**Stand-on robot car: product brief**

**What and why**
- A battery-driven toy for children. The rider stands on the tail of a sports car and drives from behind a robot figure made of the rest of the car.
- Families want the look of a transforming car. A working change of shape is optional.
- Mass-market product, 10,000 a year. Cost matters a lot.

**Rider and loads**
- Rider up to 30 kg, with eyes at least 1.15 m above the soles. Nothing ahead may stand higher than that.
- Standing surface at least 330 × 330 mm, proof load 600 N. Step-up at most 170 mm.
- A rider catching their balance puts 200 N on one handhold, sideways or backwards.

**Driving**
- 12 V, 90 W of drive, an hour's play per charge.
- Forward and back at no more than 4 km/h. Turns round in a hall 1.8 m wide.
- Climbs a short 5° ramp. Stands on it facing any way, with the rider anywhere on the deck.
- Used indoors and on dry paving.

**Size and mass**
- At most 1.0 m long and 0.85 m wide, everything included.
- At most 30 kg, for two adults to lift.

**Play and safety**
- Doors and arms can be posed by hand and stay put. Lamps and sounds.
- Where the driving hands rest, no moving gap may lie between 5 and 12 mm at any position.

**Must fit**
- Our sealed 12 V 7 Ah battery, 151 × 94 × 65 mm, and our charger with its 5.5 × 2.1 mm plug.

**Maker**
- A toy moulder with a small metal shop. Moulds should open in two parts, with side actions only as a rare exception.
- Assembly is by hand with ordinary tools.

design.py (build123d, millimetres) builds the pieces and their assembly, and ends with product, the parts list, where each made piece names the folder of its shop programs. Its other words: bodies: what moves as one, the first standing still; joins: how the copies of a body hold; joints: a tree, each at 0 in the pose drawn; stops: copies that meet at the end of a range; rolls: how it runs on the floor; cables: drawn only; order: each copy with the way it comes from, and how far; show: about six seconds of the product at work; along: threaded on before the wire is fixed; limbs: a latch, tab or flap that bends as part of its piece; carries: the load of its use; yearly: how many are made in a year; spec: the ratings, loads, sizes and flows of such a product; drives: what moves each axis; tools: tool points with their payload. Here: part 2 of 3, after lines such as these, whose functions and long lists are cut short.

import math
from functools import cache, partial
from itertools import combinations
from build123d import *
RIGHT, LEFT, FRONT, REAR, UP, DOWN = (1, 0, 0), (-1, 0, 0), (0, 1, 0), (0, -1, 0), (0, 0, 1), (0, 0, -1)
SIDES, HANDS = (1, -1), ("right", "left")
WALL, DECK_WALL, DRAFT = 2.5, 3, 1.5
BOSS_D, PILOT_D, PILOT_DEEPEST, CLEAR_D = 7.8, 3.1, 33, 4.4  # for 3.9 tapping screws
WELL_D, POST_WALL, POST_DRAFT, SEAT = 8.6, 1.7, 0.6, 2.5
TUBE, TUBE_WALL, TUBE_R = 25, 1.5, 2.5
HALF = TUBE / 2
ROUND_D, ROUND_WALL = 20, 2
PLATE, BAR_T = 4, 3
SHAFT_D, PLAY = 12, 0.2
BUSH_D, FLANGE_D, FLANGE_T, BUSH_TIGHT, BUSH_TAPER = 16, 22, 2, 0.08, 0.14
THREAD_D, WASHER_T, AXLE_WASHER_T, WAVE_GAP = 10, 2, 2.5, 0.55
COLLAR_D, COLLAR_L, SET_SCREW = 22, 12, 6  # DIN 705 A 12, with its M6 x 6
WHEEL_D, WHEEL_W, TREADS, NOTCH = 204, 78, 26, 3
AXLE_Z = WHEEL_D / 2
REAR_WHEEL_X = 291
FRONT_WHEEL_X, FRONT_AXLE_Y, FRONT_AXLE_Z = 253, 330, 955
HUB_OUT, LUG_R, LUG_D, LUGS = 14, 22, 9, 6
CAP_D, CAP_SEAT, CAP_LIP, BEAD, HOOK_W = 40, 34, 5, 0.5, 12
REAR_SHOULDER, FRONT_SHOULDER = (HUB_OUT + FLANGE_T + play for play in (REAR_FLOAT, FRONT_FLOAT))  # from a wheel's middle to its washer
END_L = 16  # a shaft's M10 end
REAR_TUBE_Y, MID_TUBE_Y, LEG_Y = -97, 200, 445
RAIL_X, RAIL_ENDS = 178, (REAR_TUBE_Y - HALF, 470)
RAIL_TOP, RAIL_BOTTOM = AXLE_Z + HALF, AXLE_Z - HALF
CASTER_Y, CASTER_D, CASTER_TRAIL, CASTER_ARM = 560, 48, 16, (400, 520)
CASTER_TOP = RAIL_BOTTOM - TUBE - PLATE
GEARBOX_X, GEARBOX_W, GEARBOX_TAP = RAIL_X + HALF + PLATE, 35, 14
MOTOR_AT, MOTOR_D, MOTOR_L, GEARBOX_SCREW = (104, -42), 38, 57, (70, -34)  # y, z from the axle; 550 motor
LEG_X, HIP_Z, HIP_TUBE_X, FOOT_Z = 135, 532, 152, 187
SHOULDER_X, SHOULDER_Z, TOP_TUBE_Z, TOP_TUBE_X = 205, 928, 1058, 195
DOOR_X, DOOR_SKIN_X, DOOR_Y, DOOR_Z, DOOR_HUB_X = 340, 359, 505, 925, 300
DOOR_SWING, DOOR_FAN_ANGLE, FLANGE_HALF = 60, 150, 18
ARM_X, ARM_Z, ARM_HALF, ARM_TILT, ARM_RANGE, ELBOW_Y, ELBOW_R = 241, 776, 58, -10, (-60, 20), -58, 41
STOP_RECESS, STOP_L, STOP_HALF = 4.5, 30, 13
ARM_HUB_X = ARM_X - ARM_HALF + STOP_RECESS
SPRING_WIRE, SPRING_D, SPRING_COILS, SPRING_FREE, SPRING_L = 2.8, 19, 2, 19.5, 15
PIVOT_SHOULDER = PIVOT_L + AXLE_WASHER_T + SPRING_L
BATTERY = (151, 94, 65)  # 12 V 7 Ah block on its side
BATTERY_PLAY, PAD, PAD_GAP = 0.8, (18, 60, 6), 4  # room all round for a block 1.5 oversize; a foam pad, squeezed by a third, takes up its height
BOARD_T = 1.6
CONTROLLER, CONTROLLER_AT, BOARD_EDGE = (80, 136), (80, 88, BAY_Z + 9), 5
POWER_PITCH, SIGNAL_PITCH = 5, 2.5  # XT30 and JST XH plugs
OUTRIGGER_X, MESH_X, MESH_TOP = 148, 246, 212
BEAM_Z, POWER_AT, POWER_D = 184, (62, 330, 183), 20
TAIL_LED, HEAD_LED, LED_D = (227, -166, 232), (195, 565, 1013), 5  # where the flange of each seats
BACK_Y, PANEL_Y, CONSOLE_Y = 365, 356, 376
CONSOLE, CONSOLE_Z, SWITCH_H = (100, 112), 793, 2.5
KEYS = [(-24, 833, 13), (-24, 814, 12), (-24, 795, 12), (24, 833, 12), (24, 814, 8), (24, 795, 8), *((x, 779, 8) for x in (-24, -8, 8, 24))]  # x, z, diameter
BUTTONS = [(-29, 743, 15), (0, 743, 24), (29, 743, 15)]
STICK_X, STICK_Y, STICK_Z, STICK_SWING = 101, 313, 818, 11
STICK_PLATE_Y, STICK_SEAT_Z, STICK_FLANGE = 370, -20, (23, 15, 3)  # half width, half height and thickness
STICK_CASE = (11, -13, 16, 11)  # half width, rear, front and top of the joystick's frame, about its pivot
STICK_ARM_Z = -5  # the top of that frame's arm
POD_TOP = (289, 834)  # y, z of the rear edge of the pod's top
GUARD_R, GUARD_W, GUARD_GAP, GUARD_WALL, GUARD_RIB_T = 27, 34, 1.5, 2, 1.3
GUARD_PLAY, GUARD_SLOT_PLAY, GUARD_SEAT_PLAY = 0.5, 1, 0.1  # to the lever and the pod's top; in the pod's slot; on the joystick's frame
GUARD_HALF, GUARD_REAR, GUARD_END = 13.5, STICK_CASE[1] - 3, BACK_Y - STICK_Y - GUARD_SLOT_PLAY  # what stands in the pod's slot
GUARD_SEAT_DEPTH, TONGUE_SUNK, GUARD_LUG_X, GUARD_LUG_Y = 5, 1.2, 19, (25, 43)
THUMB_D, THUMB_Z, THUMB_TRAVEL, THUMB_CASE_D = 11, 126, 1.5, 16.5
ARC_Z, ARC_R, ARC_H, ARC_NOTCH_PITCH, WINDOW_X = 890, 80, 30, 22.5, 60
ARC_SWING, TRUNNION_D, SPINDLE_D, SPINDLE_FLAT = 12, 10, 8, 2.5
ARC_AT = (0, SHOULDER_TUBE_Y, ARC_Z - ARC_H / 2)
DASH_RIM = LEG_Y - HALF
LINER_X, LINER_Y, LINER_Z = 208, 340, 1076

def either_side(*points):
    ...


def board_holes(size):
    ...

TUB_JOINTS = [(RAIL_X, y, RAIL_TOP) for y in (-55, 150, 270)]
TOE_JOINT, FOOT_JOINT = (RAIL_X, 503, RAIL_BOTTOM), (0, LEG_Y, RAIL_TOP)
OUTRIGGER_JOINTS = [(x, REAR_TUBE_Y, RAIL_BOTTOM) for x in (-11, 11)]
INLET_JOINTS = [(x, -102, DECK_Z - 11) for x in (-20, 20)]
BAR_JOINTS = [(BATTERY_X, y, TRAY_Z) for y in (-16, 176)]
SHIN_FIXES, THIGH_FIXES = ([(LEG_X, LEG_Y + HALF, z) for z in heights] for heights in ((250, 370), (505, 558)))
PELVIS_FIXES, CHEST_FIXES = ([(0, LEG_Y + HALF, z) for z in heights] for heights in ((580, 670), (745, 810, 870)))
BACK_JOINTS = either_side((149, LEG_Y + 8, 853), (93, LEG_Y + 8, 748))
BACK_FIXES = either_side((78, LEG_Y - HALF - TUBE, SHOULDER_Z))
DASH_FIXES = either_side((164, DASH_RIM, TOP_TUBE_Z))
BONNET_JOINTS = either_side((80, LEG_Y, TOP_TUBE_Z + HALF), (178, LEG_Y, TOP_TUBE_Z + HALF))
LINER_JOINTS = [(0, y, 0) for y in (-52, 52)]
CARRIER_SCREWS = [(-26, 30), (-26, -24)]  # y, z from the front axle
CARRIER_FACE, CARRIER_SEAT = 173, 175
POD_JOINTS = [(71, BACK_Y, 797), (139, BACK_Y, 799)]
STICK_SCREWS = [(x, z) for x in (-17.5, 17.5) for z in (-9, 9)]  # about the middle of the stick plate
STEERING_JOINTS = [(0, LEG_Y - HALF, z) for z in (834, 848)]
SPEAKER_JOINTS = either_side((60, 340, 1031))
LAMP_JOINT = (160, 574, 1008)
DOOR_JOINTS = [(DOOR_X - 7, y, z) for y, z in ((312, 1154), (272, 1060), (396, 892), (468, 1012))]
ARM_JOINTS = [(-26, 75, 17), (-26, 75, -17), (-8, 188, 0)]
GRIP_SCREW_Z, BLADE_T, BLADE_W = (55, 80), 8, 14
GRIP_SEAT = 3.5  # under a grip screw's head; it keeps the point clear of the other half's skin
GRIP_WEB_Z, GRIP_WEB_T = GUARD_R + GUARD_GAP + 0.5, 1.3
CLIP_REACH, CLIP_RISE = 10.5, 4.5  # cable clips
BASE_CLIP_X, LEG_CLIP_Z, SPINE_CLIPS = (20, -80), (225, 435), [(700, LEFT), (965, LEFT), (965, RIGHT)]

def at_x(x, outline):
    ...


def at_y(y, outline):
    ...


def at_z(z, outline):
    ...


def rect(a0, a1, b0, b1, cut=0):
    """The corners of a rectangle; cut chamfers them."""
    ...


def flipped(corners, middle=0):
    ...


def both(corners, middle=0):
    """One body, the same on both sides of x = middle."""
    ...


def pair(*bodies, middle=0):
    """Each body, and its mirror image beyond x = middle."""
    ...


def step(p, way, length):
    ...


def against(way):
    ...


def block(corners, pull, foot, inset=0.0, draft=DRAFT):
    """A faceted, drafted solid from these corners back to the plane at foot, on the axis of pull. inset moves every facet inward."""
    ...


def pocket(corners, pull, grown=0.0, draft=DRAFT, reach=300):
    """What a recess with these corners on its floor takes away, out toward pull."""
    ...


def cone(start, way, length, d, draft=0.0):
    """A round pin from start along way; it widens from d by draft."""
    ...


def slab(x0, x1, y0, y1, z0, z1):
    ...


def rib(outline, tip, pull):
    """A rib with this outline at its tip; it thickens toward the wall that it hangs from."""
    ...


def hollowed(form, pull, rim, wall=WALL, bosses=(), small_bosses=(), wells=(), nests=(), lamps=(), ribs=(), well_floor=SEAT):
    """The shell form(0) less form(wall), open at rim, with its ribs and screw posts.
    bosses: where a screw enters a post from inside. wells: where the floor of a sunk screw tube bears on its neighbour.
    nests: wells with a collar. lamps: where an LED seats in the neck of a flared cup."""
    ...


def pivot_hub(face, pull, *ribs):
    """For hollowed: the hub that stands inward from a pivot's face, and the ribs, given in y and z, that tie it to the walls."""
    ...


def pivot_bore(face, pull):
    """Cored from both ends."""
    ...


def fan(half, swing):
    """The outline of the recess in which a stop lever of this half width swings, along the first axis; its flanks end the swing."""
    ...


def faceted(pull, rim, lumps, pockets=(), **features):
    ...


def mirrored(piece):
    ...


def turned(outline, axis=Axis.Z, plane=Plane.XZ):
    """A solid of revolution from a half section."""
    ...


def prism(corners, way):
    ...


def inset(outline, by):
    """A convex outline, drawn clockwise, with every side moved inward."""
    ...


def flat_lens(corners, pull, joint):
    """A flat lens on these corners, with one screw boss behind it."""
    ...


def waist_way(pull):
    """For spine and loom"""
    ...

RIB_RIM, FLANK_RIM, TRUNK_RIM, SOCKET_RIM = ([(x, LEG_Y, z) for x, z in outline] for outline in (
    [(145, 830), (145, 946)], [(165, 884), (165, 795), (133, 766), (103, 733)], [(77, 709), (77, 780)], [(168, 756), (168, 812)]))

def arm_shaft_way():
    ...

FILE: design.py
def dash_form(wall):
    rail = at_y(292, rect(140, 150, 1030, 1110)) + at_y(345, rect(137, 150, 950, 1110))
    ear = at_y(400, rect(135, 211, 1018.5, 1068))
    arch = at_y(416, [(190, 1024), (252, 1024), (262, 1066), (190, 1066)])
    screen = both(at_y(275, [(39, 1056), (39, 1110)]) + at_y(290, [(48, 1052), (48, 1110), (40, 1040)]) + at_y(312, [(42, 1034)]))
    frame = at_y(273.5, rect(-37, 37, 1059, 1096, 2))
    throat = both(at_y(312, [(34, 1020), (34, 1045)]) + at_y(350, [(52, 1020), (30, 992)]))
    lock = both(at_y(305, [(23, 1021), (21, 984), (17, 978)]) + at_y(312, [(26, 1023), (23, 978)]) + at_y(345, [(11, 938), (19, 948)]))
    strap = at_y(300, rect(71, 95, 1050, 1110)) + at_y(322, rect(72, 95, 1018, 1110))
    spurs = [[(146, 326, z), (136, 338, z - 5), (136, 338, z + 5), (127, 362, z - 7), (127, 362, z + 7), (147, 338, z - 6), (147, 338, z + 6)] for z in (959, 979, 999)]
    with BuildPart() as form:
        with BuildSketch(Plane.YZ):
            with BuildLine():
                Polyline((316 + wall, 1120), (DASH_RIM + bool(wall), 1123), (DASH_RIM + bool(wall), 946.6 + wall), (BACK_Y + wall, 948.4 + wall), (BACK_Y + wall, 1004 + wall))
                ThreePointArc((BACK_Y + wall, 1004 + wall), (325 + 0.8 * wall, 1033 + 0.7 * wall), (308 + wall, 1076 - wall))
                Polyline((308 + wall, 1076 - wall), (316 + wall, 1078 - wall), (316 + wall, 1120))
            make_face()
        extrude(amount=145, both=True)
        add([block(corners, REAR, DASH_RIM + bool(wall), wall) for corners in (screen, frame, throat, lock, *pair(rail, ear, arch, strap, *spurs))])
        add([pocket(c, REAR, wall) for c in (at_y(277, rect(-34, 34, 1062, 1092)), at_y(289, rect(-36, 36, 1043, 1049, 2)), *pair(at_y(408, rect(176, 200, 1027, 1060))))], mode=Mode.SUBTRACT)
    return form.part


def dummy_knob(x, y, z, d):
    """A cap with a bar standing in its round recess, moulded on."""
    return cone((x, y - 2.6, z), FRONT, 3.6, d, 8) - (cone((x, y - 0.3, z), REAR, 3, d - 5, 8) - block(at_y(y - 2.4, rect(x - d / 4, x + d / 4, z - 1.2, z + 1.2)), REAR, y))


def make_dashboard():
    slots = [(57, 124, 998), (44, 124, 978), (32, 65, 957), (89, 124, 957)]
    with BuildPart() as dash:
        add(hollowed(dash_form, REAR, DASH_RIM, wells=DASH_FIXES + SPEAKER_JOINTS))
        pads = [both(at_y(304, [(18, 1012), (18, 985), (14, 981)])), *pair(at_y(299, rect(73, 93, 1052, 1072, 2)))]
        ribs = pair(*(at_y(y, rect(47.5, 72, z - 0.8, z + 0.8)) for y, z in ((306.6, 1073), (307.5, 1067), (308.8, 1061))))
        add([block(corners, REAR, corners[0][1] + 2) for corners in pads] + [block(corners, REAR, corners[0][1] + 3) for corners in ribs])
        add([dummy_knob(0, 304, 997, 24), *(dummy_knob(side * 83, 299, 1062, 18) for side in SIDES), *(cone(p, FRONT, 1.5, 2.6, 8) for p in either_side((14, 303, 985)))])
        with BuildSketch(Plane.XZ.offset(-BACK_Y - 4)):
            for x0, x1, z in slots:
                with Locations(*((side * (x0 + x1) / 2, z) for side in SIDES)):
                    SlotOverall(x1 - x0, 8)
        extrude(amount=6, mode=Mode.SUBTRACT)
        add([slab(x - 2.2, x + 2.2, 310, 316, 1025, 1033) for x in range(-24, 25, 8)], mode=Mode.SUBTRACT)
        # Open at the top under the bonnet; the lock's tail hangs over the torso's back
        add([prism(at_x(-170, [(260, 1101.5), (440, 1092), (440, 1140), (260, 1140)]), (340, 0, 0)),
             pocket(at_y(BACK_Y - 1, rect(-30, 30, 920, 945.2)), FRONT), pocket(at_y(LEG_Y - HALF - TUBE - 16, rect(-36, 36, 935, 955)), FRONT)], mode=Mode.SUBTRACT)
    return dash.part


@cache
def make_pod_right():
    top = (at_y(283, [(86, 806), (132, 806), (147, 828), (86, 828)]) + at_y(POD_TOP[0], [(87, POD_TOP[1]), (147, POD_TOP[1])])
           + at_y(314, [(66, 805), (66, 834.5), (157, 812), (157, 834.5)]))
    bowl = at_y(297, rect(84, 126, 788, 822)) + at_y(320, rect(73, 131, 780, 822))
    ears = at_y(BACK_Y - 15, [(62, 788), (62, 815), (148, 815), (148, 790), (146, 788)])  # under the shoulders, for short screw bosses
    grille = at_y(284.5, [(90, 810), (130, 810), (139, 823.5), (90, 823.5)])
    half, end = GUARD_HALF + GUARD_SLOT_PLAY, STICK_Y + GUARD_REAR - GUARD_SLOT_PLAY
    slot = both([(STICK_X + x, y, z) for x, y in ((half - 3, end), (half, end + 3)) for z in (829, 845)], STICK_X)  # the stick's guard closes it
    with BuildPart() as pod:
        add(faceted(REAR, BACK_Y, [top, bowl, ears], [grille], bosses=POD_JOINTS))
        louvres = [prism(at_y(284, [(x, 811), (x + 3.6, 811), (x + 11.3, 822.5), (x + 7.7, 822.5)]), (0, 4, 0)) for x in range(92, 125, 8)]
        add([*louvres, pocket(slot, FRONT)], mode=Mode.SUBTRACT)
    return pod.part


def make_pod_left():
    return mirrored(make_pod_right())


def on_pod(rise, outline):
    """Corners about the stick's pivot, this far above the pod's drafted top."""
    return [(x, y, POD_TOP[1] - STICK_Z + (STICK_Y + y - POD_TOP[0]) * math.tan(math.radians(DRAFT)) + rise) for x, y in outline]


def guard_form(wall):
    """A dome as wide as the grip's foot that overlaps the pod's slot, a tongue that fills the rest of the slot, and two lugs under the pod's top."""
    (nose, tail), under = GUARD_LUG_Y, -WALL - GUARD_PLAY
    lugs = on_pod(under, rect(-GUARD_LUG_X, GUARD_LUG_X, nose + 3, tail)) + on_pod(under - 0.8, both([(GUARD_LUG_X - 2, nose)]))
    tongue = on_pod(-TONGUE_SUNK, both([(GUARD_HALF, 12), (GUARD_HALF + 1.5, GUARD_END)]))
    foot = lugs[0][2] - GUARD_WALL - bool(wall)
    over_pod = block(on_pod(GUARD_PLAY - 5 * bool(wall), rect(-30, 30, -30, 30)), DOWN, 30)
    in_slot = block(at_z(foot, rect(-GUARD_HALF - 0.6, GUARD_HALF + 0.6, 10, 30)), DOWN, 30, draft=POST_DRAFT)
    with BuildPart() as form:
        Sphere(GUARD_R - wall, rotation=(0, 90, 0))
        add(block(at_z(GUARD_R + 1, rect(-GUARD_W / 2, GUARD_W / 2, -30, 30)), UP, 0, wall), mode=Mode.INTERSECT)
        add(over_pod + in_slot, mode=Mode.INTERSECT)
        add(block(tongue, UP, foot, wall))
        if not wall:
            add(block(lugs, UP, foot))
    return form.part


def make_stick_guard():
    """It drops over the bare lever and is centred on the joystick's frame; the pod holds it down"""
    (half, rear, front, top), t, root = STICK_CASE, GUARD_RIB_T, POD_TOP[1] - STICK_Z - GUARD_WALL / 2
    x, tip, play = half - 0.5, top - GUARD_SEAT_DEPTH, GUARD_SEAT_PLAY
    ribs = [at_z(tip, rect(x - t, x, GUARD_REAR, front + 4)), *(at_z(tip, rect(x - t, GUARD_HALF, y - t / 2, y + t / 2)) for y in (-7, 7))]
    legs = at_z(STICK_ARM_Z + play, rect(x - t, x, GUARD_END - 12, GUARD_END - 5))
    seat = at_z(top, rect(-half - play, half + play, rear - play, front + play))
    lead_in = at_z(tip + 2, rect(-half, half, rear, front)) + at_z(tip, rect(-half - 1, half + 1, rear - 1, front + 1))
    swing = math.radians(STICK_SWING)
    reach = lambda z: z * math.tan(swing) + (BLADE_W / 2 + GUARD_PLAY) / math.cos(swing)
    gate = both(at_x(BLADE_T / 2 + GUARD_PLAY, [(side * reach(z), z) for side in SIDES for z in (GUARD_R - 7, GUARD_R)]))
    within = Solid.make_sphere(GUARD_R - GUARD_WALL / 2) + slab(-half, half, 0, GUARD_END, 0, root)
    with BuildPart() as guard:
        add(hollowed(guard_form, UP, 0, wall=GUARD_WALL))
        add([pocket(corners, UP, draft=POST_DRAFT, reach=GUARD_R) & within for corners in pair(*ribs)])
        add([block(corners, DOWN, root, draft=POST_DRAFT) for corners in pair(legs)])
        add([block(corners, UP, tip - 1, draft=POST_DRAFT) for corners in (seat, lead_in)]
            + [pocket(gate, UP), cone((0, 0, GUARD_R - 7), UP, 8, THUMB_CASE_D + GUARD_PLAY, DRAFT)], mode=Mode.SUBTRACT)
    return guard.part


def arc_form(wall):
    """A sector of a notched wheel about z, its rim to the rear."""
    sector = both(at_z(ARC_H + 5, [(6, 7), (88, -47), (88, -100)]))
    notch = at_z(-2, [(-3, 4 - ARC_R), (3, 4 - ARC_R), (7, -3 - ARC_R), (-7, -3 - ARC_R)])
    with BuildPart() as form:
        add(cone((0, 0, -bool(wall)), UP, ARC_H - wall + bool(wall), 2 * (ARC_R - wall), -DRAFT))
        add(block(sector, UP, -2, wall), mode=Mode.INTERSECT)
        add([pocket(notch, UP, wall).rotate(Axis.Z, k * ARC_NOTCH_PITCH) for k in range(-2, 3)], mode=Mode.SUBTRACT)
    return form.part


def d_shaft(z, length, d=SPINDLE_D, draft=0.0):
    """The steering switch's spindle, with its flat to the rear."""
    with BuildPart() as spindle:
        with BuildSketch(Plane.XY.offset(z)):
            Circle(d / 2)
            with Locations((0, (SPINDLE_D - d) / 2 - SPINDLE_FLAT)):
                Rectangle(2 * d, d, align=(Align.CENTER, Align.MAX), mode=Mode.SUBTRACT)
        extrude(amount=length, taper=draft)
    return spindle.part


def make_ribbed_arc():
    """The steering wheel. Its hub sits on the switch's spindle, and its trunnion runs in the shoulder tube"""
    neck, hub, pin = SHOULDER_Z - HALF - 0.3 - ARC_AT[2], SPINDLE_D / 2 + WALL, (TRUNNION_D - PLAY) / 2
    with BuildPart() as arc:
        add(hollowed(arc_form, UP, 0, ribs=[cone((0, 0, -1), UP, ARC_H, 2 * hub, POST_DRAFT)]))
        add(turned([(0, ARC_H - 1), (hub, ARC_H - 1), (hub - 0.3, neck), (pin, neck), (pin - 0.05, neck + 4), (pin - 0.6, neck + 4.6), (0, neck + 4.6)]))
        add([d_shaft(-1, 19, SPINDLE_D + 0.42, POST_DRAFT), cone((0, 0.7, 17), UP, 30, 6, -POST_DRAFT)], mode=Mode.SUBTRACT)
    return arc.part


def key_mat(keys, width, z0, z1):
    """Silicone keys on one web; its frame is squeezed between panel and board, and a plunger under each key stands just off its switch."""
    web, switch_top = PANEL_Y + WALL, CONSOLE_Y - SWITCH_H - 0.3
    with BuildPart() as mat:
        add([slab(-width / 2, width / 2, web, CONSOLE_Y, z0, z1)] + [cone((x, PANEL_Y - 3.5, z), FRONT, WALL + 4, d - 0.4, 1.5) for x, z, d in keys])
        fillet(mat.faces().group_by(Axis.Y)[0].edges(), 1.2)
        add([pocket(at_y(web + 1.2, rect(2.2 - width / 2, width / 2 - 2.2, z0 + 2.2, z1 - 2.2)), FRONT)] + [cone((x, PANEL_Y - 1, z), FRONT, 6, d - 4, 1) for x, z, d in keys if d > 10], mode=Mode.SUBTRACT)
        add([cone((x, switch_top, z), REAR, switch_top - PANEL_Y + 2, 3.4, 1) for x, z, _ in keys])
    return mat.part


def make_keypad():
    return key_mat(KEYS, 70, 771, 845)


def make_button_pad():
    return key_mat(BUTTONS, 80, 728.5, 757.5)


# radius and height of the grip above its pivot
GRIP = [(18.5, 22.5), (16, 33), (14.2, 43), (15.5, 58), (16, 72), (14.6, 88), (14.8, 97), (17.4, 104), (17.6, 113), (14, 119.5), (7, 121.5)]


def grip_form(wall):
    """Half of a grip, toward +x from its parting."""
    rows = [(r - wall, z) for r, z in GRIP[1:-2]]
    with BuildPart() as form:
        with BuildSketch(Plane.YZ.offset(-1)):
            with BuildLine():
                foot, crown = (GRIP[0][0] - wall, GRIP[0][1] + wall / 4), [(r - 0.6 * wall, z - wall) for r, z in GRIP[-2:]]
                Spline(foot, *rows, *crown)
                Polyline(crown[1], (0, crown[1][1] + 0.6), (0, foot[1] - 0.7), foot)
            make_face()
        revolve(axis=Axis((-1, 0, 0), UP))
        if not wall:  # the oval pad for the palm
            with BuildSketch(Plane.YZ.offset(-1)):
                with BuildLine():
                    ThreePointArc((-11, 36), (-17.8, 69), (-11, 101))
                    Polyline((-11, 101), (-2.5, 101), (-2.5, 36), (-11, 36))
                make_face()
            revolve(axis=Axis((-1, -2.5, 0), UP))
        add(slab(-30, -0.5 * bool(wall), -30, 30, 0, 130), mode=Mode.SUBTRACT)
    return form.part


def grip_ways():
    """For the guard's dome and the lever below, and the thumb button above."""
    return [Solid.make_sphere(GUARD_R + GUARD_GAP, Plane((-1, 0, 0), x_dir=DOWN, z_dir=RIGHT)),
            slab(-BLADE_T / 2, BLADE_T / 2 + 0.1, -BLADE_W / 2 - 0.1, BLADE_W / 2 + 0.1, GUARD_R, GUARD_R + 8), cone((0, 0, GRIP[-1][1] - 4), UP, 6, THUMB_D + 0.8)]


def grip_web():
    """The web above the skirt that bears on the lever"""
    return rib(rect(-GRIP[0][0], GRIP[0][0], GRIP_WEB_Z, GRIP_WEB_Z + GRIP_WEB_T), partial(at_x, -1), RIGHT)


def make_grip_right():
    with BuildPart() as grip:
        add(hollowed(grip_form, RIGHT, 0, wall=2, wells=[(BLADE_T / 2, 0, z) for z in GRIP_SCREW_Z], ribs=[grip_web()], well_floor=GRIP_SEAT))
        add(grip_ways(), mode=Mode.SUBTRACT)
    return grip.part


def make_grip_left():
    with BuildPart() as grip:
        add(hollowed(grip_form, RIGHT, 0, wall=2, bosses=[(BLADE_T / 2, 0, z) for z in GRIP_SCREW_Z], ribs=[grip_web()]))
        add(grip_ways(), mode=Mode.SUBTRACT)
    return mirrored(grip.part)


def carrier_form(wall):
    """A D-shaped drum round the stub axle, open toward the wheel."""
    def section(x, radius, front):
        y, z, r = FRONT_AXLE_Y - 20, FRONT_AXLE_Z + 3, radius - wall
        top, bottom, end = (x, y, z + r), (x, y, z - r), front - wall
        return Wire([Edge.make_three_point_arc(top, (x, y - r, z), bottom), *Wire.make_polygon([bottom, (x, end, z - r), (x, end, z + r), top], close=False).edges()])

    shoulder = at_x(156, rect(372, 401, 912, 1011)) + at_x(CARRIER_FACE + 4, rect(335, 401.5, 908, 1011.5))
    with BuildPart() as form:
        add(Solid.make_loft([section(CARRIER_FACE + wall, 51, 403), section(CARRIER_FACE + 5 + wall / 2, 56.5, 403.5), section(SHOULDER_X + bool(wall), 58, 404.5)], ruled=True))
        add(block(shoulder, LEFT, SHOULDER_X + bool(wall), wall))
    return form.part


@cache
def make_carrier_right():
    screws = [(SHOULDER_X, FRONT_AXLE_Y + y, FRONT_AXLE_Z + z) for y, z in CARRIER_SCREWS]
    seats = [(CARRIER_SEAT, y, z) for _, y, z in screws]
    with BuildPart() as carrier:
        add(hollowed(carrier_form, LEFT, SHOULDER_X, ribs=[cone(p, LEFT, 40, 8, POST_DRAFT) for p in screws] + [cone(step(p, RIGHT, WALL), LEFT, 10, 13.4, DRAFT) for p in seats]))
        add([cone(step(p, RIGHT, 1), LEFT, 40, 4.9, -POST_DRAFT) for p in screws] + [cone(p, LEFT, 4, 9.4, DRAFT) for p in seats], mode=Mode.SUBTRACT)
    return carrier.part


def make_carrier_left():
    return mirrored(make_carrier_right())


LAMP = [(112, 1000), (118, 1022), (232, 1028), (232, 1020), (222, 1006), (170, 992)]  # x, z


def on_nose(outline, lift=0.0):
    """Points on the swept facet that carries a headlamp."""
    return [(x, 618 - 0.36 * (x - 85) + lift, z) for x, z in outline]


def make_chest():
    nose = both(on_nose([(85, 950), (85, 1036), (240, 950), (240, 1037)]) + at_y(530, [(266, 925), (266, 1038)]) + at_y(590, [(85, 912)]) + at_y(545, [(232, 904)]) + at_y(LEG_Y, [(270, 915), (270, 1041), (250, 899)]))
    splitter = both(at_y(624, [(70, 917), (70, 927)]) + at_y(570, [(220, 912), (220, 924)]) + at_y(545, [(200, 906), (200, 945)]))
    panel = both(at_y(520, [(110, 850), (120, 930)]) + RIB_RIM)
    flank = both(at_y(484, [(160, 880), (160, 800), (100, 738)]) + at_y(506, [(100, 880), (70, 770)]) + FLANK_RIM)
    trunk = both(at_y(500, [(58, 712), (58, 776)]) + TRUNK_RIM)
    socket = both(at_y(LEG_Y + 26, [(166, 762), (166, 806)]) + SOCKET_RIM)
    plates = [both(at_y(y, [(w - 10, z - 18), (w, z + 20)]) + at_y(y - 12, [(w, z - 27), (w + 10, z + 27)])) for y, w, z in ((514, 34, 745), (524, 44, 810), (536, 54, 870))]
    grille = [both(at_y(608, [(w - 4, z), (w, z + 11)])) for w, z in ((56, 958), (63, 976), (70, 994), (77, 1012))]
    intake = on_nose([(112, 957), (112, 980), (215, 957), (225, 985)], -9)
    with BuildPart() as chest:
        add(faceted(FRONT, LEG_Y, [nose, splitter, panel, flank, trunk, socket, *plates], [*grille, *pair(intake, on_nose(LAMP, -2))],
                    bosses=BACK_JOINTS, wells=CHEST_FIXES + [step(p, REAR, SEAT) for p in either_side(LAMP_JOINT)], lamps=either_side(HEAD_LED)))
        shafts = pair(at_y(DOOR_Y + 8, rect(235, 280, DOOR_Z - 8, DOOR_Z + 8)))
        add([arm_shaft_way(), waist_way(FRONT), *(pocket(corners, REAR, reach=80) for corners in (at_y(LEG_Y + 15, rect(-15, 15, 1030, 1050)), *shafts))], mode=Mode.SUBTRACT)
    return chest.part


@cache
def make_headlamp_right():
    return flat_lens(on_nose(inset(LAMP, 0.4), -2), FRONT, LAMP_JOINT)


def make_headlamp_left():
    return mirrored(make_headlamp_right())


BONNET = [(250, 1109, 1131), (445, 1099, 1117), (560, 1082, 1096), (650, 1048, 1058)]  # y, height at the middle and over the wheels
COWL = [(0, 279), (147, 277), (210, 272), (256, 262)]  # x, y of the curved rear edge


def bonnet_form(wall):
    rim = 1042
    sections = [Wire([Edge.make_three_point_arc((-260, y, side - wall), (0, y, middle - wall), (260, y, side - wall)),
                      *Wire.make_polygon([(260, y, side - wall), (300, y, side - wall), (300, y, 1000), (-300, y, 1000), (-300, y, side - wall), (-260, y, side - wall)], close=False).edges()]) for y, middle, side in BONNET]
    plan = both([(254, 262, 1075), (282, 272, 1076), (276, 284, 1108), (254, 301, 1140), (275, 445, 1066), (262, 445, 1099), (226, 445, 1130),
                 (268, 532, 1046), (250, 530, 1078), (214, 520, 1112), (242, 564, 1046), (86, 621, 1045), (80, 606, 1070), (60, 560, 1112)])
    cowl = [Wire([Edge.make_spline([(x, y + wall + lean, z) for x, y in sorted(set(both(COWL)))]),
                  *Wire.make_polygon([(256, 262 + wall + lean, z), (256, 240, z), (-256, 240, z), (-256, 262 + wall + lean, z)], close=False).edges()]) for z, lean in ((1035, -1.5), (1135, 1.5))]
    with BuildPart() as form:
        add(Solid.make_loft(sections))
        add(block(plan, UP, rim - bool(wall), wall), mode=Mode.INTERSECT)
        add(Solid.make_loft(cowl, ruled=True), mode=Mode.SUBTRACT)
    return form.part


def make_bonnet():
    liners = [(side * LINER_X + x, LINER_Y + y, LINER_Z) for side in SIDES for x, y, _ in LINER_JOINTS]
    with BuildPart() as bonnet:
        add(hollowed(bonnet_form, UP, 1042, bosses=BONNET_JOINTS + liners))
        arch = prism(at_x(-300, [(240, 1030), (440, 1030), (402, LINER_Z - 0.5), (240, LINER_Z - 0.5)]), (600, 0, 0))
        add([arch, block(at_z(1102, rect(-155, 155, 250, 300)), UP, 1060)], mode=Mode.SUBTRACT)
    return bonnet.part


def make_arch_liner():
    with BuildPart() as liner:
        add(faceted(DOWN, 5, [at_z(-WALL, rect(-50, 50, -61, 61, 6))]))
        add([cone(step(p, UP, 1), DOWN, 5, CLEAR_D) for p in LINER_JOINTS], mode=Mode.SUBTRACT)
    return liner.part


# ---------------------------------------------------------------- doors and arms
DOOR = [(240, 1181), (222, 1055), (390, 848), (520, 878), (545, 940), (500, 1022), (345, 1181)]  # y, z of the seam


def on_door_hub(x, outline):
    """Points about the door's pivot, the first axis along the middle of its fan."""
    c, s = math.cos(math.radians(DOOR_FAN_ANGLE)), math.sin(math.radians(DOOR_FAN_ANGLE))
    return [(x, DOOR_Y + a * c - b * s, DOOR_Z + a * s + b * c) for a, b in outline]


@cache
def make_door_liner_right():
    tray = at_x(DOOR_X - 3, DOOR) + at_x(322, [(243, 1179), (225, 1056), (391, 852), (517, 881), (540, 940), (470, 1015), (310, 1179)])
    cap = at_x(307, [(243, 1178), (238, 1132), (262, 1125), (285, 1150), (262, 1178)]) + at_x(321, [(305, 1178)])
    rail = at_x(307, [(252, 1135), (275, 1155), (388, 1040), (300, 1056), (435, 910), (461, 956)]) + at_x(323, [(305, 1170), (465, 1015)])
    rest = at_x(314, [(252, 1095), (250, 1055), (385, 885), (410, 905)]) + at_x(323, [(241, 1120), (238, 1055)])
    hub = on_door_hub(DOOR_HUB_X - STOP_RECESS, [(a, side * b) for side in SIDES for a, b in ((-26, 14), (21, 41), (42, 17))])
    stops = on_door_hub(DOOR_HUB_X, fan(FLANGE_HALF, DOOR_SWING))  # the door flange lies in it
    pull = at_x(319, [(330, 1040), (352, 1048), (440, 945), (425, 930)])
    shaft = (DOOR_HUB_X, DOOR_Y, DOOR_Z)
    pivot = pivot_hub(shaft, LEFT, rect(DOOR_Y - 0.8, DOOR_Y + 0.8, DOOR_Z - 50, DOOR_Z + 60), rect(DOOR_Y - 110, DOOR_Y + 40, DOOR_Z - 0.8, DOOR_Z + 0.8))
    with BuildPart() as liner:
        add(faceted(LEFT, DOOR_X, [tray, cap, rail, rest, hub], [pull, stops], nests=DOOR_JOINTS, ribs=pivot))
        add([*pivot_bore(shaft, LEFT), cone(step(shaft, RIGHT, 0.6), LEFT, 2, 28, 10)], mode=Mode.SUBTRACT)  # only a ring rubs on the flange
    return liner.part


def make_door_liner_left():
    return mirrored(make_door_liner_right())


@cache
def make_door_skin_right():
    skin = at_x(DOOR_X + 3, DOOR) + at_x(352, [(242, 1179), (224, 1056), (391, 851), (518, 880), (542, 940), (498, 1020), (344, 1179)]) + at_x(DOOR_SKIN_X, [(262, 1150), (255, 1060), (398, 880), (519, 892), (537, 940), (480, 1010), (332, 1158)])
    flare = at_x(367, [(256, 1176), (300, 1176), (400, 1040)]) + at_x(355, [(246, 1177), (244, 1135), (335, 1177), (460, 1000), (425, 975)])
    port = (DOOR_SKIN_X, DOOR_Y, DOOR_Z)  # for the pivot's nut, under a cap
    with BuildPart() as door:
        add(faceted(RIGHT, DOOR_X, [skin, flare], bosses=DOOR_JOINTS, ribs=[cone(step(port, LEFT, CAP_LIP), RIGHT, CAP_LIP, CAP_D + 3, DRAFT)]))
        add(cone(step(port, LEFT, CAP_LIP), RIGHT, CAP_LIP + 1, CAP_D, POST_DRAFT), mode=Mode.SUBTRACT)
    return door.part


def make_door_skin_left():
    return mirrored(make_door_skin_right())


def arm_form(wall, recesses=()):
    """Half of an arm toward +x, about its pivot: elbow drum behind, forearm ahead, then wrist and fist"""
    level = lambda x, outline: at_x(x, outline + [(y, -z) for y, z in outline])
    forearm = level(ARM_HALF, [(-18, 28), (112, 24)]) + level(40, [(-19, 45), (40, 45), (122, 42)])
    cuff = level(50, [(104, 20), (140, 22)]) + level(32, [(104, 36), (142, 36)])
    wrist = level(24, [(126, 20), (180, 20)])
    palm = level(33, [(165, 22), (205, 26)]) + level(24, [(156, 26), (172, 34), (210, 34)])
    fingers = [at_x(29, rect(195, 224, z - 5.5, z + 5.5)) + at_x(20, rect(195, 232, z - 7, z + 7)) for z in (-24.6, -8.2, 8.2, 24.6)]
    plate = level(41, [(ELBOW_Y + 8, 13), (0, 13)])
    r = ELBOW_R - wall
    drum = [(0, -bool(wall)), (r, -bool(wall)), (r - 0.6, 17 - 0.4 * wall), (r - 8 + 0.6 * wall, 24 - wall), (27 - wall, 24 - wall), (26.4 - wall, 33 - 0.4 * wall), (23 - 0.4 * wall, 36 - wall), (0, 36 - wall)]
    with BuildPart() as form:
        add([block(corners, RIGHT, -bool(wall), wall) for corners in (forearm, cuff, wrist, palm, plate, *fingers)]
            + [turned(drum).moved(Plane((0, ELBOW_Y, 0), x_dir=FRONT, z_dir=RIGHT).location)])
        for corners in recesses:
            add(pocket(corners, RIGHT, wall), mode=Mode.SUBTRACT)
    return form.part

def elbow_groove():
    """Half of the groove round the drum, at the seam."""
    with BuildPart() as groove:
        with BuildSketch(Plane.XZ.rotated((0, 0, 35))):
            Polygon((ELBOW_R - 1.2, -1), (ELBOW_R + 1, -1), (ELBOW_R + 1, 3), (ELBOW_R - 1.1, 1.6), align=None)
        revolve(axis=Axis.Z, revolution_arc=290)
    return groove.part.moved(Plane((0, ELBOW_Y, 0), x_dir=FRONT, z_dir=RIGHT).location)


def make_arm_outer():
    with BuildPart() as half:
        add(hollowed(arm_form, RIGHT, 0, nests=ARM_JOINTS))
        add(elbow_groove(), mode=Mode.SUBTRACT)
    return half.part


def make_arm_inner():
    """The arm stop lies in a fan-shaped recess, whose flanks end the swing"""
    face = (ARM_HALF - STOP_RECESS, 0, 0)
    stops = at_x(face[0], fan(STOP_HALF, ARM_RANGE[1] - ARM_RANGE[0]))
    pivot = pivot_hub(face, RIGHT, rect(-0.8, 0.8, -60, 60), rect(-90, 150, -0.8, 0.8))
    with BuildPart() as half:
        add(hollowed(partial(arm_form, recesses=[stops]), RIGHT, 0, bosses=[(-x, y, z) for x, y, z in ARM_JOINTS], ribs=pivot))
        add([*pivot_bore(face, RIGHT), elbow_groove()], mode=Mode.SUBTRACT)
    return mirrored(half.part)


# ---------------------------------------------------------------- steel frame
# Tubes lie along their z. A hole is (place along z, side that it is drilled from, diameter, walls that it passes).
STEEL_PILOT, ROUND_HOLE = 3.1, ROUND_D + PLAY
LEG_ENDS, SPINE_ENDS = (RAIL_TOP, HIP_Z + 38), (HIP_Z - 16, TOP_TUBE_Z - HALF)
CROSS_X = RAIL_X - HALF
SQUARE_TUBES = {
    # Rails and caster arms run along y with their side -y up; cross tubes run along x with their side +y up
    "rail": (RAIL_ENDS, [(0, RIGHT, SHAFT_D + PLAY, 2), *((y, REAR, STEEL_PILOT, 1) for _, y, _ in TUB_JOINTS)]),
    "rear_tube": ((-CROSS_X, CROSS_X), [(side * (OUTRIGGER_X + x), REAR, STEEL_PILOT, 1) for side in SIDES for x, _, _ in OUTRIGGER_JOINTS]),
    "cross_tube": ((-CROSS_X, CROSS_X), [(0, REAR, 10, 1), (0, FRONT, 4.5, 1), *((x, LEFT, STEEL_PILOT, 1) for x in BASE_CLIP_X)]),
    "caster_arm": (CASTER_ARM, [(TOE_JOINT[1], REAR, STEEL_PILOT, 1)]),
    "leg_tube": (LEG_ENDS, [(HIP_Z, RIGHT, ROUND_HOLE, 2), *((z, FRONT, STEEL_PILOT, 1) for _, _, z in SHIN_FIXES + THIGH_FIXES),
                            *((z, REAR, STEEL_PILOT, 1) for z in LEG_CLIP_Z)]),
    "spine": (SPINE_ENDS, [(HIP_Z, RIGHT, ROUND_HOLE, 2), (ARM_Z, RIGHT, SHAFT_D + PLAY, 2), *((z, FRONT, STEEL_PILOT, 1) for _, _, z in PELVIS_FIXES + CHEST_FIXES),
                           *((z, side, STEEL_PILOT, 1) for z, side in SPINE_CLIPS), *((z, REAR, STEEL_PILOT, 1) for _, _, z in STEERING_JOINTS)]),
    "side_post": ((ARM_Z - 14, SHOULDER_Z + HALF), [(ARM_Z, RIGHT, SHAFT_D + PLAY, 2)]),
    "stick_tube": ((STICK_PLATE_Y + PLATE, LEG_Y - HALF), []),
    "shoulder_tube": ((-SHOULDER_X, SHOULDER_X), [(0, REAR, TRUNNION_D, 1), *((x, LEFT, STEEL_PILOT, 1) for x, _, _ in BACK_FIXES)]),
    "top_tube": ((-TOP_TUBE_X, TOP_TUBE_X), [*((x, LEFT, STEEL_PILOT, 1) for x, _, _ in DASH_FIXES), *((x, REAR, 10, 1) for x, _, _ in BONNET_JOINTS), *((x, FRONT, 4.5, 1) for x, _, _ in BONNET_JOINTS)]),
}
HIP_TUBE = (ROUND_D, ROUND_WALL, (-HIP_TUBE_X, HIP_TUBE_X))  # outside diameter, wall, ends


def square_tube(ends, holes):
    with BuildPart() as tube:
        with BuildSketch(Plane.XY.offset(ends[0])):
            RectangleRounded(TUBE, TUBE, TUBE_R)
            RectangleRounded(TUBE - 2 * TUBE_WALL, TUBE - 2 * TUBE_WALL, TUBE_R - TUBE_WALL, mode=Mode.SUBTRACT)
        extrude(amount=ends[1] - ends[0])
        for z, side, d, walls in holes:
            add(cone(step((0, 0, z), side, HALF), against(side), walls * HALF, d), mode=Mode.SUBTRACT)
    return tube.part


def round_tube(d, wall, ends):
    with BuildPart() as tube:
        with BuildSketch(Plane.XY.offset(ends[0])):
            Circle(d / 2)
            Circle(d / 2 - wall, mode=Mode.SUBTRACT)
        extrude(amount=ends[1] - ends[0])
    return tube.part


def make_rail():
    return square_tube(*SQUARE_TUBES["rail"])


def make_rear_tube():
    return square_tube(*SQUARE_TUBES["rear_tube"])


def make_cross_tube():
    return square_tube(*SQUARE_TUBES["cross_tube"])


def make_caster_arm():
    return square_tube(*SQUARE_TUBES["caster_arm"])


def make_leg_tube():
    return square_tube(*SQUARE_TUBES["leg_tube"])


def make_spine():
    return square_tube(*SQUARE_TUBES["spine"])


def make_shoulder_tube():
    return square_tube(*SQUARE_TUBES["shoulder_tube"])


def make_top_tube():
    return square_tube(*SQUARE_TUBES["top_tube"])


def make_side_post():
    return square_tube(*SQUARE_TUBES["side_post"])


def make_stick_tube():
    return square_tube(*SQUARE_TUBES["stick_tube"])


def make_hip_tube():
    return round_tube(*HIP_TUBE)


def lever(length, r0, r1):
    """The outline (x, y, corner radius) of a lever along y, with round ends about (0, 0) and (0, length)."""
    lean = math.asin((r0 - r1) / length)
    w0, w1 = r0 * math.tan(math.pi / 4 + lean / 2), r1 * math.tan(math.pi / 4 - lean / 2)
    return [(-w0, -r0, r0 - 0.5), (w0, -r0, r0 - 0.5), (w1, length + r1, r1 - 0.5), (-w1, length + r1, r1 - 0.5)]


# Stamped plates: thickness, outline, holes (x, y, diameter). The outrigger core, motor plate and shoulder plate have their x forward and their y up.
PLATES = {
    "door_flange": (PLATE, [(FLANGE_HALF, -17, 17.5), (FLANGE_HALF, STOP_L, 4), (-FLANGE_HALF, STOP_L, 4), (-FLANGE_HALF, -17, 17.5)], [(0, 0, SHAFT_D + PLAY)]),
    "stick_plate": (PLATE, [(x, y, 3) for x, y in rect(-STICK_FLANGE[0] - 1, STICK_FLANGE[0] + 1, -STICK_FLANGE[1] - 1, STICK_FLANGE[1] + 1)], [(0, 0, 6)]),
    "arm_stop": (PLATE, [(8, -11, 8), (STOP_HALF, 4, 8), (STOP_HALF, STOP_L, 4), (-STOP_HALF, STOP_L, 4), (-STOP_HALF, 4, 8), (-8, -11, 8)], [(0, 0, SHAFT_D + PLAY)]),
    "outrigger_core": (PLATE, [(-86, RAIL_BOTTOM, 2), (-122, RAIL_BOTTOM, 4), (-306, 54, 3), (-306, 34.5, 3), (-286, 34.5, 3), (-122, 66, 10), (-86, 66, 4)], [(-292, 45, 5)]),
    "motor_plate": (PLATE, [(58, 9, 3), (58, -48, 10), (88, -69, 12), (131, -69, 20), (131, 9, 3)], [(*MOTOR_AT, MOTOR_D + 0.6), (*GEARBOX_SCREW, 4.5)]),
    "caster_plate": (PLATE, [(-22, -74, 4), (22, -74, 4), (22, 20, 14), (-22, 20, 14)], [(0, 0, 8.4)]),
    "shoulder_plate": (PLATE, [(-38, -36, 12), (85, -42, 20), (194, -49, 16), (194, -11, 16), (70, -4, 40), (-38, 48, 12)],
                       [(0, 0, SHAFT_D + PLAY), (DOOR_Y - FRONT_AXLE_Y, DOOR_Z - FRONT_AXLE_Z, SHAFT_D + PLAY)]),
    "battery_bar": (BAR_T, [(-9, BAR_JOINTS[0][1] - 9, 4), (9, BAR_JOINTS[0][1] - 9, 4), (9, BAR_JOINTS[1][1] + 9, 4), (-9, BAR_JOINTS[1][1] + 9, 4)], [(0, y, 4.5) for _, y, _ in BAR_JOINTS]),
}


def stamping(thickness, outline, holes):
    with BuildPart() as plate:
        with BuildSketch() as blank:
            Polygon(*((x, y) for x, y, _ in outline), align=None)
            for x, y, radius in outline:
                fillet(blank.vertices().sort_by_distance((x, y))[0], radius)
            for x, y, d in holes:
                with Locations((x, y)):
                    Circle(d / 2, mode=Mode.SUBTRACT)
        extrude(amount=thickness, dir=UP)
    return plate.part


def make_door_flange():
    return stamping(*PLATES["door_flange"])


def make_arm_stop():
    return stamping(*PLATES["arm_stop"])


def make_outrigger_core():
    return stamping(*PLATES["outrigger_core"])


def make_motor_plate():
    return stamping(*PLATES["motor_plate"])


def make_caster_plate():
    return stamping(*PLATES["caster_plate"])


def tapped_plate(name, screws):
    with BuildPart() as plate:
        add(stamping(*PLATES[name]))
        with Locations(*screws):
            Cylinder(2, 3 * PLATE, mode=Mode.SUBTRACT)  # M4
    return plate.part


def make_shoulder_plate():
    return tapped_plate("shoulder_plate", CARRIER_SCREWS)


def make_stick_plate():
    return tapped_plate("stick_plate", STICK_SCREWS)


def make_battery_bar():
    return stamping(*PLATES["battery_bar"])


# Shafts lie along their z. An end is ("thread", z of its shoulder, length) or ("plain", z, 0).
RELIEF_D, RELIEF_L = 7.7, 2.5
SHAFTS = {
    "rear_axle": (SHAFT_D, *(("thread", way * (REAR_WHEEL_X + REAR_SHOULDER), END_L) for way in (-1, 1))),
    "stub_axle": (SHAFT_D, ("plain", SHOULDER_X - 5, 0), ("thread", FRONT_WHEEL_X + FRONT_SHOULDER, END_L)),
    "arm_shaft": (SHAFT_D, *(("thread", way * (ARM_HUB_X + PIVOT_SHOULDER), END_L) for way in (-1, 1))),
    "door_shaft": (SHAFT_D, *(("thread", way * (DOOR_HUB_X + PIVOT_SHOULDER), END_L) for way in (-1, 1))),
}


def end_profile(d, end, way):
    """A shaft's end as (radius, z), from the bar outward; way is 1 for the end toward +z."""
    kind, z, length = end
    steps = {"plain": [(d / 2, -0.8), (d / 2 - 0.8, 0)],
             "thread": [(d / 2, 0), (RELIEF_D / 2, 0), (RELIEF_D / 2, RELIEF_L), (THREAD_D / 2, RELIEF_L), (THREAD_D / 2, length - 1), (THREAD_D / 2 - 1, length)]}[kind]
    return [(radius, z + way * along) for radius, along in steps]


def shaft(d, low, high):
    outline = end_profile(d, low, -1)[::-1] + end_profile(d, high, 1)
    return turned([(0, outline[0][1]), *outline, (0, outline[-1][1])])


def make_rear_axle():
    return shaft(*SHAFTS["rear_axle"])


def make_stub_axle():
    return shaft(*SHAFTS["stub_axle"])


def make_arm_shaft():
    return shaft(*SHAFTS["arm_shaft"])


def make_door_shaft():
    return shaft(*SHAFTS["door_shaft"])


def make_pivot_spring():
    return round_tube(SPRING_D, SPRING_WIRE, (0, SPRING_L))


# ---------------------------------------------------------------- boards
def bare_board(size):
    with BuildPart() as board:
        with BuildSketch():
            Rectangle(*size)
            with Locations(*board_holes(size)):
                Circle(1.6, mode=Mode.SUBTRACT)
        extrude(amount=BOARD_T)
    return board.part


def make_controller_board():
    return bare_board(CONTROLLER)


def make_console_board():
    return bare_board(CONSOLE)


# ---------------------------------------------------------------- bought parts
def pan_screw(d, length, head_d, head_h, point):
    with BuildPart() as screw:
        add(turned([(0, head_h), (0.33 * head_d, head_h), (head_d / 2, 0.55 * head_h), (head_d / 2, 0), (d / 2, 0), (d / 2, point - length), (max(d / 2 - point / 2, 0.3), -length), (0, -length)]))
        with BuildSketch(Plane.XY.offset(head_h)):
            Rectangle(d, d / 5)
            Rectangle(d / 5, d)
        extrude(amount=-head_h / 2, mode=Mode.SUBTRACT)
    return screw.part


def make_body_screw():
    return pan_screw(3.9, 13, 7.4, 3.2, 3.1)


def make_small_screw():
    return pan_screw(2.9, 9.5, 5.5, 2.4, 2.3)


def make_grip_screw():
    return pan_screw(3.9, 19, 7.4, 3.2, 3.1)


def make_carrier_screw():
    return pan_screw(4, 35, 8, 3.1, 0.5)


def make_gearbox_screw():
    return pan_screw(4, 16, 8, 3.1, 0.5)


def make_stick_screw():
    return pan_screw(4, 10, 8, 3.1, 0.5)


def make_set_screw():
    r = SET_SCREW / 2
    with BuildPart() as screw:
        add(turned([(0, 0), (r, 0), (r, 0.6 - SET_SCREW), (r - 0.6, -SET_SCREW), (0, -SET_SCREW)]))
        with BuildSketch():
            RegularPolygon(1.5, 6, major_radius=False)
        extrude(amount=-2.3, mode=Mode.SUBTRACT)
    return screw.part


def make_axle_collar():
    """About its middle; the set screw enters from -y."""
    with BuildPart() as collar:
        add(turned(rect(SHAFT_D / 2 + 0.02, COLLAR_D / 2, -COLLAR_L / 2, COLLAR_L / 2, 0.4)))
        add(cone((0, 0, 0), REAR, COLLAR_D, SET_SCREW), mode=Mode.SUBTRACT)
    return collar.part


def hex_nut(d, flats, height, collar=0.0):
    with BuildPart() as nut:
        with BuildSketch():
            RegularPolygon(flats / 2, 6, major_radius=False)
        extrude(amount=height)
        if collar:
            add(turned([(0, height), (0.47 * flats, height), (0.4 * flats, height + collar), (0, height + collar)]))
        Cylinder(d / 2, 40, mode=Mode.SUBTRACT)
    return nut.part


def make_locknut():
    return hex_nut(THREAD_D, 16, 8.4, 3)


def make_caster_nut():
    return hex_nut(8, 13, 6.8, 2.4)


def make_washer():
    return turned(rect(5.25, 10, 0, WASHER_T))


def make_axle_washer():
    return turned(rect(6.5, 12, 0, AXLE_WASHER_T))


def make_spring_washer():
    return turned(rect(2.15, 4.5, 0, 0.5))


def make_cable_clip():
    """A P-clip about its screw; the cable passes along y."""
    with BuildPart() as clip:
        add([slab(-5, CLIP_REACH, -5, 5, 0, SEAT), cone((CLIP_REACH, -5, CLIP_RISE + 0.2), FRONT, 10, 2 * CLIP_RISE)])
        add([cone((CLIP_REACH, -6, CLIP_RISE), FRONT, 12, 6.4), cone((0, 0, -1), UP, 5, CLEAR_D)], mode=Mode.SUBTRACT)
    return clip.part


def gearbox(hand):
    """A ride-on gearbox with its 550 motor, about the axle z; z = 0 is its inner face"""
    motor, screw = ((y, hand * z) for y, z in (MOTOR_AT, GEARBOX_SCREW))
    reach = math.hypot(*motor)
    with BuildPart() as case:
        add(stamping(GEARBOX_W, lever(reach, 48, 27), []).rotate(Axis.Z, math.degrees(math.atan2(motor[1], motor[0])) - 90))
        add([cone((*motor, 0), DOWN, MOTOR_L, MOTOR_D), cone((*motor, -MOTOR_L), DOWN, 4, 13)]
            + [slab(motor[0] + x - 2.4, motor[0] + x + 2.4, motor[1] - 0.4, motor[1] + 0.4, -MOTOR_L - 7, -MOTOR_L) for x in (-13, 13)])
        add([cone((0, 0, -1), UP, 50, SHAFT_D + PLAY), cone((0, 0, GEARBOX_W - 14), UP, 20, 36.2), cone((*screw, 0), UP, GEARBOX_TAP, 4)], mode=Mode.SUBTRACT)
    return case.part


def make_gearbox_right():
    return gearbox(1)


def make_gearbox_left():
    return gearbox(-1)


def make_drive_hub():
    face = REAR_WHEEL_X - WHEEL_W / 2 - FLANGE_T - 0.1 - GEARBOX_X
    with BuildPart() as hub:
        add(turned([(6.1, GEARBOX_W - 13.8), (18, GEARBOX_W - 13.8), (18, GEARBOX_W + 0.5), (30, GEARBOX_W + 0.5), (30, face), (6.1, face)]))
        with Locations((0, 0, face)), PolarLocations(LUG_R, LUGS):
            Cylinder(LUG_D / 2, 12, align=(Align.CENTER, Align.CENTER, Align.MIN))
    return hub.part


def make_caster_stem():
    return turned([(0, 16), (3.4, 16), (4, 15.4), (4, 0), (17, 0), (17, -3), (5, -3), (5, -8.4), (8, -8.4), (8, -10), (0, -10)])


def make_caster_fork():
    axle = CASTER_D / 2 - CASTER_TOP
    with BuildPart() as fork:
        add(turned(rect(5.1, 18, -8.2, -3.2)))
        add([prism(at_x(x, [(12, -6), (-12, -6), (-CASTER_TRAIL - 7, axle + 2), (-CASTER_TRAIL - 4, axle - 7), (-CASTER_TRAIL + 6, axle - 6)]), (2, 0, 0)) for x in (-12.5, 10.5)])
        add(cone((-14, -CASTER_TRAIL, axle), RIGHT, 28, 6))
    return fork.part


def make_caster_wheel():
    r = CASTER_D / 2
    return turned([(3.1, -10.2), (8, -10.2), (9, -7), (r - 7, -7), (r - 6, -10), (r - 2, -10), (r, -7), (r, 7), (r - 2, 10), (r - 6, 10), (r - 7, 7), (9, 7), (8, 10.2), (3.1, 10.2)])


def make_battery():
    length, width, height = BATTERY
    with BuildPart() as battery:
        Box(length, width, height, align=(Align.CENTER, Align.CENTER, Align.MIN))
        fillet(battery.edges().filter_by(Axis.Y), 3)
        add([slab(length / 2 - 22, length / 2 - 17.2, width / 2, width / 2 + 7, z, z + 0.8) for z in (16, height - 16)])  # 4.8 mm tabs
    return battery.part


def make_battery_pad():
    """Drawn at its free thickness, down from the bar."""
    return slab(-PAD[0] / 2, PAD[0] / 2, -PAD[1] / 2, PAD[1] / 2, -PAD[2], 0)


def make_led():
    r = LED_D / 2
    with BuildPart() as led:
        add([cone((0, 0, 0), UP, 1, 5.8), cone((0, 0, 0), UP, 6.1, LED_D), *(slab(x - 0.25, x + 0.25, -0.25, 0.25, -4, 0) for x in (-SIGNAL_PITCH / 2, SIGNAL_PITCH / 2))])
        with Locations((0, 0, 6.1)):
            Sphere(r, 0, 90, align=None)
    return led.part


def make_power_button():
    r = POWER_D / 2  # for a 20 mm panel hole
    return turned([(0, 5), (4, 4.6), (7, 3.4), (7.3, 2), (11, 2), (12, 0), (r, 0), (r, -16), (5, -16), (5, -23), (0, -23)])


def make_power_nut():
    return hex_nut(POWER_D, 24, 3)


def make_charging_inlet():
    """A 5.5 x 2.1 socket in a block with two ears; its mouth looks to the rear."""
    (x, y, z), mouth = INLET_JOINTS[1], -123.5
    with BuildPart() as inlet:
        add([slab(-13.5, 13.5, mouth, y + 6, z - 7, z + 6.5), slab(-x - 6, x + 6, y - 6, y + 6, z - SEAT, z)])
        add([cone((0, mouth, z), FRONT, 10, 5.8) - cone((0, mouth + 1, z), FRONT, 10, 2), *(cone(step(p, UP, 1), DOWN, 5, CLEAR_D) for p in INLET_JOINTS)], mode=Mode.SUBTRACT)
    return inlet.part


def make_stick_switch():
    """The steel frame of a spring-centred joystick, about its pivot; the flanks of its gate stop the lever"""
    (wide, high, thick), back, (half, rear, front, top) = STICK_FLANGE, STICK_PLATE_Y - STICK_Y, STICK_CASE
    swing = math.radians(STICK_SWING)
    reach = lambda z: z * math.tan(swing) + BLADE_W / 2 / math.cos(swing)
    gate = [(-9.6, -11), (9.6, -11), (9.6, 6), (reach(6), 6), (reach(top + 1), top + 1), (-reach(top + 1), top + 1), (-reach(6), 6), (-9.6, 6)]
    with BuildPart() as switch:
        add([slab(-half, half, rear, front, -24, top), slab(-half, half, 0, back, -24, STICK_ARM_Z), slab(-wide, wide, back - thick, back, STICK_SEAT_Z - high, STICK_SEAT_Z + high)])
        add([prism(at_x(-BLADE_T / 2 - 0.1, gate), (BLADE_T + 0.2, 0, 0)), cone((-9.2, 0, 0), RIGHT, 18.4, 8.05),
             *(cone((x, back + 1, STICK_SEAT_Z + z), REAR, 5, 4.5) for x, z in STICK_SCREWS)], mode=Mode.SUBTRACT)
    return switch.part


def make_stick_lever():
    """A steel lever on an 8 mm pin, with the thumb switch's case on its tip"""
    lip = THUMB_Z - 9
    with BuildPart() as stick:
        add([slab(-BLADE_T / 2, BLADE_T / 2, -BLADE_W / 2, BLADE_W / 2, -7, lip - 10), cone((-9, 0, 0), RIGHT, 18, 8), cone((0, 0, lip - 10), UP, 11.2, THUMB_CASE_D)])
        add([cone((0, 0, lip), DOWN, 2 + THUMB_TRAVEL, THUMB_D + 1.4), cone((0, 0, lip), UP, 2, THUMB_D + 0.2), *(cone((-5, 0, z), RIGHT, 10, CLEAR_D) for z in GRIP_SCREW_Z)], mode=Mode.SUBTRACT)
    return stick.part


def make_thumb_button():
    r, lip = THUMB_D / 2, THUMB_Z - 9
    with BuildPart() as button:
        add(turned([(0, lip - 2), (r + 0.6, lip - 2), (r + 0.6, lip), (r, lip), (r, THUMB_Z), (0, THUMB_Z)]))
        fillet(button.edges().sort_by(Axis.Z)[-1], 1.5)
    return button.part


def make_steering_switch():
    """A spring-centred rotary switch with a left and a right contact, about the shoulder of its spindle"""
    back, swing = LEG_Y - HALF - ARC_AT[1], math.radians(ARC_SWING)
    reach = lambda r: r * math.tan(swing) + 1.5 / math.cos(swing)
    with BuildPart() as switch:
        add([slab(-12, 12, -13, back, -20, -1), slab(-8, 8, back - SEAT, back, STEERING_JOINTS[0][2] - ARC_AT[2] - 7, -20)])
        add([cone((0, 0, 0), DOWN, 16.1, 12.1), prism(at_z(-14.1, [(-reach(0), 0), (-reach(11), -11), (reach(11), -11), (reach(0), 0)]), (0, 0, 6.2)),
             *(cone((0, back + 1, z - ARC_AT[2]), REAR, 5, CLEAR_D) for _, _, z in STEERING_JOINTS)], mode=Mode.SUBTRACT)
    return switch.part


def make_steering_spindle():
    with BuildPart() as spindle:
        add([cone((0, 0, 0), DOWN, 16, 12), d_shaft(0, 16), slab(-1.5, 1.5, -10, 0, -14, -8)])
    return spindle.part


def make_speaker():
    """A boxed speaker with two screw posts, behind the dashboard's grille"""
    x, y, z = SPEAKER_JOINTS[0]
    with BuildPart() as speaker:
        with BuildSketch(Plane.XZ.offset(-y - 14)):
            with Locations((0, z + 2)):
                RectangleRounded(2 * x + 10, 40, 8)
        extrude(amount=-22)
        add([cone(p, FRONT, 15, 8) for p in SPEAKER_JOINTS])
        add([cone(p, FRONT, 14, PILOT_D) for p in SPEAKER_JOINTS] + [cone((0, y + 14, z + 2), FRONT, 5, 36, -60)], mode=Mode.SUBTRACT)
    return speaker.part


# ---------------------------------------------------------------- assembly
def facing(p, way, x_dir=None):
    """Puts a piece's origin at p and its z along way; its x points forward if it can."""
    return Plane(p, x_dir=x_dir or (FRONT if way[1] == 0 else RIGHT), z_dir=way).location


def across(x, y, z, side=1, turn=0):
    """For what lies along x: on the right, the piece's x points forward and its y up."""
    return facing((side * x, y, z), (side, 0, 0)) * Rot(0, 0, turn)


def upright(x, side, thickness=PLATE):
    """Where a plate begins that reaches from x outward on that side."""
    return x if side > 0 else -x - thickness


def seated(joints, way, grip=SEAT, place=Location()):
    return [place * facing(step(p, way, grip), way) for p in joints]


def handed(joints, side):
    return joints if side > 0 else flipped(joints)


WHEEL_SEATS = [(REAR_WHEEL_X, 0, AXLE_Z, side) for side in SIDES] + [(FRONT_WHEEL_X, FRONT_AXLE_Y, FRONT_AXLE_Z, side) for side in SIDES]
WHEELS = [across(*seat) for seat in WHEEL_SEATS]
WHEEL_SHOULDERS = [wheel * Pos(0, 0, z) for wheel, z in zip(WHEELS, (REAR_SHOULDER, REAR_SHOULDER, FRONT_SHOULDER, FRONT_SHOULDER))]
TURNED_OVER = Rot(180, 0, 0)
ARMS = [Pos(side * ARM_X, LEG_Y, ARM_Z) * Rot(ARM_TILT, 0, 0) * Rot(0, 90 - 90 * side, 0) for side in SIDES]
STICKS = [Pos(side * STICK_X, STICK_Y, STICK_Z) for side in SIDES]
STICK_SEATS = [(side * STICK_X, STICK_Z + STICK_SEAT_Z) for side in SIDES]
COLLARS = [across(side * (CROSS_X - COLLAR_L / 2), 0, AXLE_Z) for side in SIDES]
ARM_STOP_TURN = ARM_TILT + sum(ARM_RANGE) / 2 - 90
PIVOTS = [across(x, y, z, side) for x, y, z in ((DOOR_HUB_X, DOOR_Y, DOOR_Z), (ARM_HUB_X, LEG_Y, ARM_Z)) for side in SIDES]
MACHINE_SEATS = ([across(RAIL_X + HALF, GEARBOX_SCREW[0], AXLE_Z + GEARBOX_SCREW[1], side) * TURNED_OVER for side in SIDES]
                 + [across(CARRIER_SEAT, FRONT_AXLE_Y + y, FRONT_AXLE_Z + z, side) * TURNED_OVER for side in SIDES for y, z in CARRIER_SCREWS]
                 + [facing((x + dx, STICK_PLATE_Y - STICK_FLANGE[2], z + dz), REAR) for x, z in STICK_SEATS for dx, dz in STICK_SCREWS])
CABLE_CLIPS = {
    "base clips": [facing((x, LEG_Y - HALF, AXLE_Z), REAR, UP) for x in BASE_CLIP_X],
    "leg clips": [facing((-LEG_X, LEG_Y - HALF, z), REAR) for z in LEG_CLIP_Z],
    **{f"{hand} spine clips": [facing(step((0, LEG_Y, z), way, HALF), way) for z, side in SPINE_CLIPS if side == way] for hand, way in zip(HANDS, (RIGHT, LEFT))},
}
